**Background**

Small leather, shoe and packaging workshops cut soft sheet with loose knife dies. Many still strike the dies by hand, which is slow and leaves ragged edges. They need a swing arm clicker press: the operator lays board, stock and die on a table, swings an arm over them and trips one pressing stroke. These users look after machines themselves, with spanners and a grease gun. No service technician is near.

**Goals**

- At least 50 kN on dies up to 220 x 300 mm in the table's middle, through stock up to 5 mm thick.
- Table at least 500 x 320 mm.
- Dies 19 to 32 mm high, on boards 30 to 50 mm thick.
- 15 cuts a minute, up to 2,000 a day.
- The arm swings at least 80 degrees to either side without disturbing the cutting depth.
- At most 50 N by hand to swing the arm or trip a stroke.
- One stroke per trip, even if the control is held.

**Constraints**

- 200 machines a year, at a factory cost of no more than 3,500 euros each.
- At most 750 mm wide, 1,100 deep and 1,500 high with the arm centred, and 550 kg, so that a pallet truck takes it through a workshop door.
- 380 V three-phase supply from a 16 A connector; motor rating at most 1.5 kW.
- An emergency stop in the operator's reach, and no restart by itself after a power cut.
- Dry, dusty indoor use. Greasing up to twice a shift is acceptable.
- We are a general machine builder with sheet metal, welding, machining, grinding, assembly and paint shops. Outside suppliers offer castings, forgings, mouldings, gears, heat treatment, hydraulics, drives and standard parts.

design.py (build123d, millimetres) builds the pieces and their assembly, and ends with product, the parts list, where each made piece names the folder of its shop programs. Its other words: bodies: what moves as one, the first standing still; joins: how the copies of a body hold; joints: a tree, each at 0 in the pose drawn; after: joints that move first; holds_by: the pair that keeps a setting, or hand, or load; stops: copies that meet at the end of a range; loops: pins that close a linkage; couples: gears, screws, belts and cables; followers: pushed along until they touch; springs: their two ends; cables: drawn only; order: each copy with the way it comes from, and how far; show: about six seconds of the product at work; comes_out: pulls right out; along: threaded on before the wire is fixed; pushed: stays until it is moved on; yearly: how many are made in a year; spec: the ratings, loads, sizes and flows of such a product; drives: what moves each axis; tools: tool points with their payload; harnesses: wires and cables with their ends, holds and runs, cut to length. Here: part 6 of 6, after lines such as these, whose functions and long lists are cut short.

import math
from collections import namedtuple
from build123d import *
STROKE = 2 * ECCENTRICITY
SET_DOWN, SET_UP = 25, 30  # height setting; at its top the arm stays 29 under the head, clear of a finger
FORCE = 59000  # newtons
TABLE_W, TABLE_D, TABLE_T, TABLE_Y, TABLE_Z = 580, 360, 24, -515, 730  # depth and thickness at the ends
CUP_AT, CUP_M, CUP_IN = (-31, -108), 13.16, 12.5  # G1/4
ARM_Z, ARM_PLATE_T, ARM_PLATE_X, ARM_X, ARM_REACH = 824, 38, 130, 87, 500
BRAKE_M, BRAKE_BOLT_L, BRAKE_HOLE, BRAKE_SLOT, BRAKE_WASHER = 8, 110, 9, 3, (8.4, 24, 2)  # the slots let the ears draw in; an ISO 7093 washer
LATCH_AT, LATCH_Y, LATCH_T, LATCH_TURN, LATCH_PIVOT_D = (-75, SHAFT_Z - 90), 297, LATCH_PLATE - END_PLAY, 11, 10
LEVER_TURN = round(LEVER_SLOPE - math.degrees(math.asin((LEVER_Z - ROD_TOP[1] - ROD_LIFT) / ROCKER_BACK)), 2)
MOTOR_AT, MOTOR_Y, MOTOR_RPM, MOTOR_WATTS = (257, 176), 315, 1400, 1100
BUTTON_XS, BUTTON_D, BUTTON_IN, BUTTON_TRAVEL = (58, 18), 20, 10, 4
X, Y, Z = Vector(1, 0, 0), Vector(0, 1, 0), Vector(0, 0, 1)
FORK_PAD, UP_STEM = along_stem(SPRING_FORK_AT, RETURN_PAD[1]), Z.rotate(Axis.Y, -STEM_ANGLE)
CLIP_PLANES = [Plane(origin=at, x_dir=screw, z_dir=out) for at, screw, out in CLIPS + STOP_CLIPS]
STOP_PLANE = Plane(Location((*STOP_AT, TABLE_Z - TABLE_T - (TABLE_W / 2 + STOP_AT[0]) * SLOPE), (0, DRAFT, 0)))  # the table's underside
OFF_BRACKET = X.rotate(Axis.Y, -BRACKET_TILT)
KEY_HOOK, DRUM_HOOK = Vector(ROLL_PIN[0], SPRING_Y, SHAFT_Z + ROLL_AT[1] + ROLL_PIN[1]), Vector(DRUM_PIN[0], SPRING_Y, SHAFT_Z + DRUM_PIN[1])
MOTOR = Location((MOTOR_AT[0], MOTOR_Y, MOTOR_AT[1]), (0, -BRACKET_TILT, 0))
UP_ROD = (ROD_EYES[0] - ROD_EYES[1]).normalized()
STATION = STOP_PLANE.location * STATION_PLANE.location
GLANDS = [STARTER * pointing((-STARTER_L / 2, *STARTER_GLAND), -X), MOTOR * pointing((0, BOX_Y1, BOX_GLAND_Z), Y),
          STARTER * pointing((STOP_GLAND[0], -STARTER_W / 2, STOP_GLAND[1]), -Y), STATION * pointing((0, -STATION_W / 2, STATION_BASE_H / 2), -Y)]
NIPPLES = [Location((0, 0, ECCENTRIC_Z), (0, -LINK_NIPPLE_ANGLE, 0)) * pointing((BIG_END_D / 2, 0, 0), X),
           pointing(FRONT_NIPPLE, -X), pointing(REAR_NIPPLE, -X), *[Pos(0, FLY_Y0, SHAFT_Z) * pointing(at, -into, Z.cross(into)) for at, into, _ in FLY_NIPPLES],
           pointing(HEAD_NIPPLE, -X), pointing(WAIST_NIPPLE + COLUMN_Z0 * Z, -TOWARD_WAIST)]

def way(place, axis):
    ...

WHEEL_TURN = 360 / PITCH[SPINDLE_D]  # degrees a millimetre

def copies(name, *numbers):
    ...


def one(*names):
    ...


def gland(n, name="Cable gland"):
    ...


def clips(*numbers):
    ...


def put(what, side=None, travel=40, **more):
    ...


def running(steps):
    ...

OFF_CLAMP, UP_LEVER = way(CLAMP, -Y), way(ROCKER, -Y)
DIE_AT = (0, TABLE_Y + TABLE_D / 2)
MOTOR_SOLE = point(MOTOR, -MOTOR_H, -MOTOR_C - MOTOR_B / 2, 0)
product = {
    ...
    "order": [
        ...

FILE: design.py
        {"group": "drum", "steps": [put("Brake drum-1"), put(one("Buffer pin") + ["Spring pin-2"], Y, 50)]},
        put("@drum", Y, 180),
        {"group": "brake band", "steps": [put("Brake band-1"), put("Brake lining-1", Y)]},
        put("@brake band", Y, 180), put("Knock-off cam-1", Y, 150), put(copies("Cam screw", 1, 2), Y, 160),
        put("Key buffer-1", Y, 150),
        put("Brake spring-1", -X, 100), put("Brake bolt-1", path=[-(BRAKE_BOLT_L + 0.5) * Z, -100 * X]),
        put("Brake washer-1", path=[28 * Z, -100 * X]), put("Brake nut-1", path=[26 * Z, -100 * X]),
        {"group": "rolling key", "steps": [put("Rolling key-1"), put("Spring pin-1", -Y)]},
        put("@rolling key", Y, 160), put("Key spring-1", path=[30 * (DRUM_HOOK - KEY_HOOK).normalized(), 160 * Y]),  # the three pull springs are stretched and hooked over their pins
        {"group": "trip crank", "steps": [
            put("Trip crank-1"), put("Crank bush-1", Y), put("Trip hook-1", Y), put("Latch pivot-2", Y), put("Nut M5-2", Y), put("Anchor screw-2", Y)]},
        put(one("Latch post", "Latch buffer"), Y, 190), put("@trip crank", Y, 170),
        {"group": "latch", "steps": [put("Latch-1"), put("Latch pin-1", -Y), put("Nut M5-1", -Y), put("Anchor screw-1", -Y), put("Latch push spring-1", -UP_STEM, 90)]},
        put("@latch", Y, 150),  # its spring is held back while the stem drops into the fork
        put("Latch pivot-1", Y, 160), put(one("Latch spring", "Return spring"), Y, 150),
        {"group": "lever", "steps": [put("Trip rocker-1"), put("Hand lever-1", UP_LEVER), put("Lever pin-1", -X), put("Ball knob-1", UP_LEVER)]},
        put("@lever", -X, 60), put("Rocker pivot-1", -X, 50),
        {"group": "trip rod", "steps": [
            put("Trip rod-1"), put("Thin nut M8-1", UP_ROD), put("Thin nut M8-2", -UP_ROD),
            put(["Rod end-1", "Rod end ball-1"], UP_ROD), put(["Rod end-2", "Rod end ball-2"], -UP_ROD)]},
        put(copies("Washer M8", 1, 2), -X), put("@trip rod", -X, 80),  # its length sets the play under the latch's pin
        put("Lock washer M8-1", -X), put("Rod end bolt-1", -X), put("Lock washer M8-2", Y, 150), put("Rod end bolt-2", Y, 160),
        put("Clutch collar-1", Y, 130),
        {"group": "flywheel", "steps": [
            put("Clutch ring-1"), put("Short key-1", Z), put("Flywheel-1", -Y, 90), put("Flywheel bush-1", -Y), put("Flywheel bush-2", Y),
            put("Grease nipple-4", way(NIPPLES[3], Z)), put("Grease nipple-5", path=[way(NIPPLES[4], 15 * Z), 40 * Y])]},
        put("@flywheel", Y, 130),
        put("Short key-2", path=[(0, 0, 8), (0, 60, 0)]),
        put("Clutch collar-2", Y, 60), put("End shim-1", Y), put("End plate-1", Y), put("Lock washer M16-2", Y), put("End bolt-1", Y, 50),
        {"group": "motor", "steps": [
            put(one("Motor housing", "Motor cowl", "Motor shaft", "Motor fan", "Motor terminal lid", "Motor plate")), put(gland(2), Y, 100),
            put("Pulley key-1", way(MOTOR, Z), 150), put("Motor pulley-1", Y, 60), put("Pulley set screw-1", way(MOTOR, Z), 140)]},
        {"group": "bracket", "steps": [put("Motor bracket-1"), put(copies("Motor bolt", 1, 2, 3, 4), -OFF_BRACKET, 50)]},
        put("@bracket", OFF_BRACKET, 150),
        put(copies("Bracket screw", 1, 2, 3, 4), OFF_BRACKET, 150),
        put("@motor", OFF_BRACKET, 200),
        *[put(copies(name, first + k, first + k + 2), path=[OFF_BRACKET * 18, way(MOTOR, Z * side * 30), -Y * 250])
          for name, first in (("Washer M8", 3), ("Nut M8", 1)) for k, side in enumerate((-1, 1))],
        put(copies("V-belt", 1, 2), in_place="wound"),  # they are endless, and laid over the rims with the motor slid up
        put("Starter box-1", -X, 200), put(copies("Screw M5", 1, 2), -X, 200),
        put("Mains plug-1", -Z), put(copies("Inlet screw", 1, 2, 3, 4), -Z, 60), put(copies("Inlet nut", 1, 2, 3, 4), path=[20 * Z, -80 * X]),
        put("Stop bracket-1", -X, 150), put(copies("Stop bracket bolt", 1, 2), path=[-20 * STOP_PLANE.z_dir, -80 * Z, -150 * X]),
        put("Emergency stop base-1", way(STATION, Z), 100), put(copies("Screw M4", 1, 2, 3, 4), way(STATION, Z), 100), put(gland(4), path=[way(GLANDS[3], 12 * Z), -100 * X]),
        put(gland(1), -Z), put(gland(3), path=[-12 * Y, -100 * X]), put(gland(1, "Earth gland"), Y), put("Earth lock washer-1", -X), put("Earth stud-1", -X),
        put(clips(1, 2, 3, 6, 7), -X), put(copies("Screw M5", 3, 4, 5, 8, 9), -X), put(clips(4, 5), Y), *[put(f"Screw M5-{n + 3}", CLIP_PLANES[n].z_dir) for n in (3, 4)],
        put(one("Starter cover", "Stop button", "Start button"), -X, 100), put(one("Emergency stop lid", "Emergency stop button"), way(STATION, Z), 80),
    ],
    "show": [{"move": {"start": BUTTON_TRAVEL}, "seconds": 0.2}, *running([
        (120, False, {"start": 0, "lock": 180}),  # free the handwheel
        (400, False, {"handwheel": -15 * WHEEL_TURN}),  # lower the arm for the die
        (100, False, {"lock": 0}),
        (240, False, {"swing": -60}),  # swing aside to lay the die on the stock
        (240, False, {"swing": 0}),
        (70, False, {"trip": LEVER_TURN}),
        (30, False, {}),  # the key rolls into the next groove
        (110, True, {}),  # the cam knocks the hook off, and the latch springs back
        (20, True, {"trip": 0}),
        (50, True, {}),  # the cut
        (180, True, {}),  # at the top the latch rolls the key back
        (240, False, {"swing": 50}),
        (200, False, {"swing": 0}),
        (40, False, {"stop": BUTTON_TRAVEL})])],
    "spec": {
        "size": [650, 970, 1300], "grams": 480000,
        "volts": 380, "watts": MOTOR_WATTS,
        "mates": [["Motor housing-1", "IEC 90L feet", MOTOR_SOLE, OFF_BRACKET], ["Motor bracket-1", "IEC 90L base", MOTOR_SOLE, OFF_BRACKET],
                  ["Motor shaft-1", "keyed shaft 24"], ["Motor pulley-1", "keyed hub 24"], ["Spindle-1", "keyed shaft 25"], ["Handwheel-1", "keyed hub 25"],
                  ["Eccentric shaft-1", "keyed shaft 55"], ["Brake drum-1", "keyed hub 55"], ["Frame-1", "G1/4 port", (*CUP_AT, TABLE_Z), Z]],
        "work": [{"drive": "crank", "by": "motor", "out": "stroke", "travel": STROKE, "newtons": FORCE},
                 {"drive": "handwheel", "by": "hand", "out": "height", "travel": SET_DOWN + SET_UP},
                 {"drive": "trip", "by": "hand", "out": "latch", "travel": LATCH_TURN}],
        "loads": [{"on": "Swing arm-1", "newtons": FORCE, "way": Z, "at": (*DIE_AT, ARM_Z)}, {"on": "Frame-1", "newtons": FORCE, "way": -Z, "at": (*DIE_AT, TABLE_Z)},
                  {"joint": "trip", "newtons": 200}],
    },
}
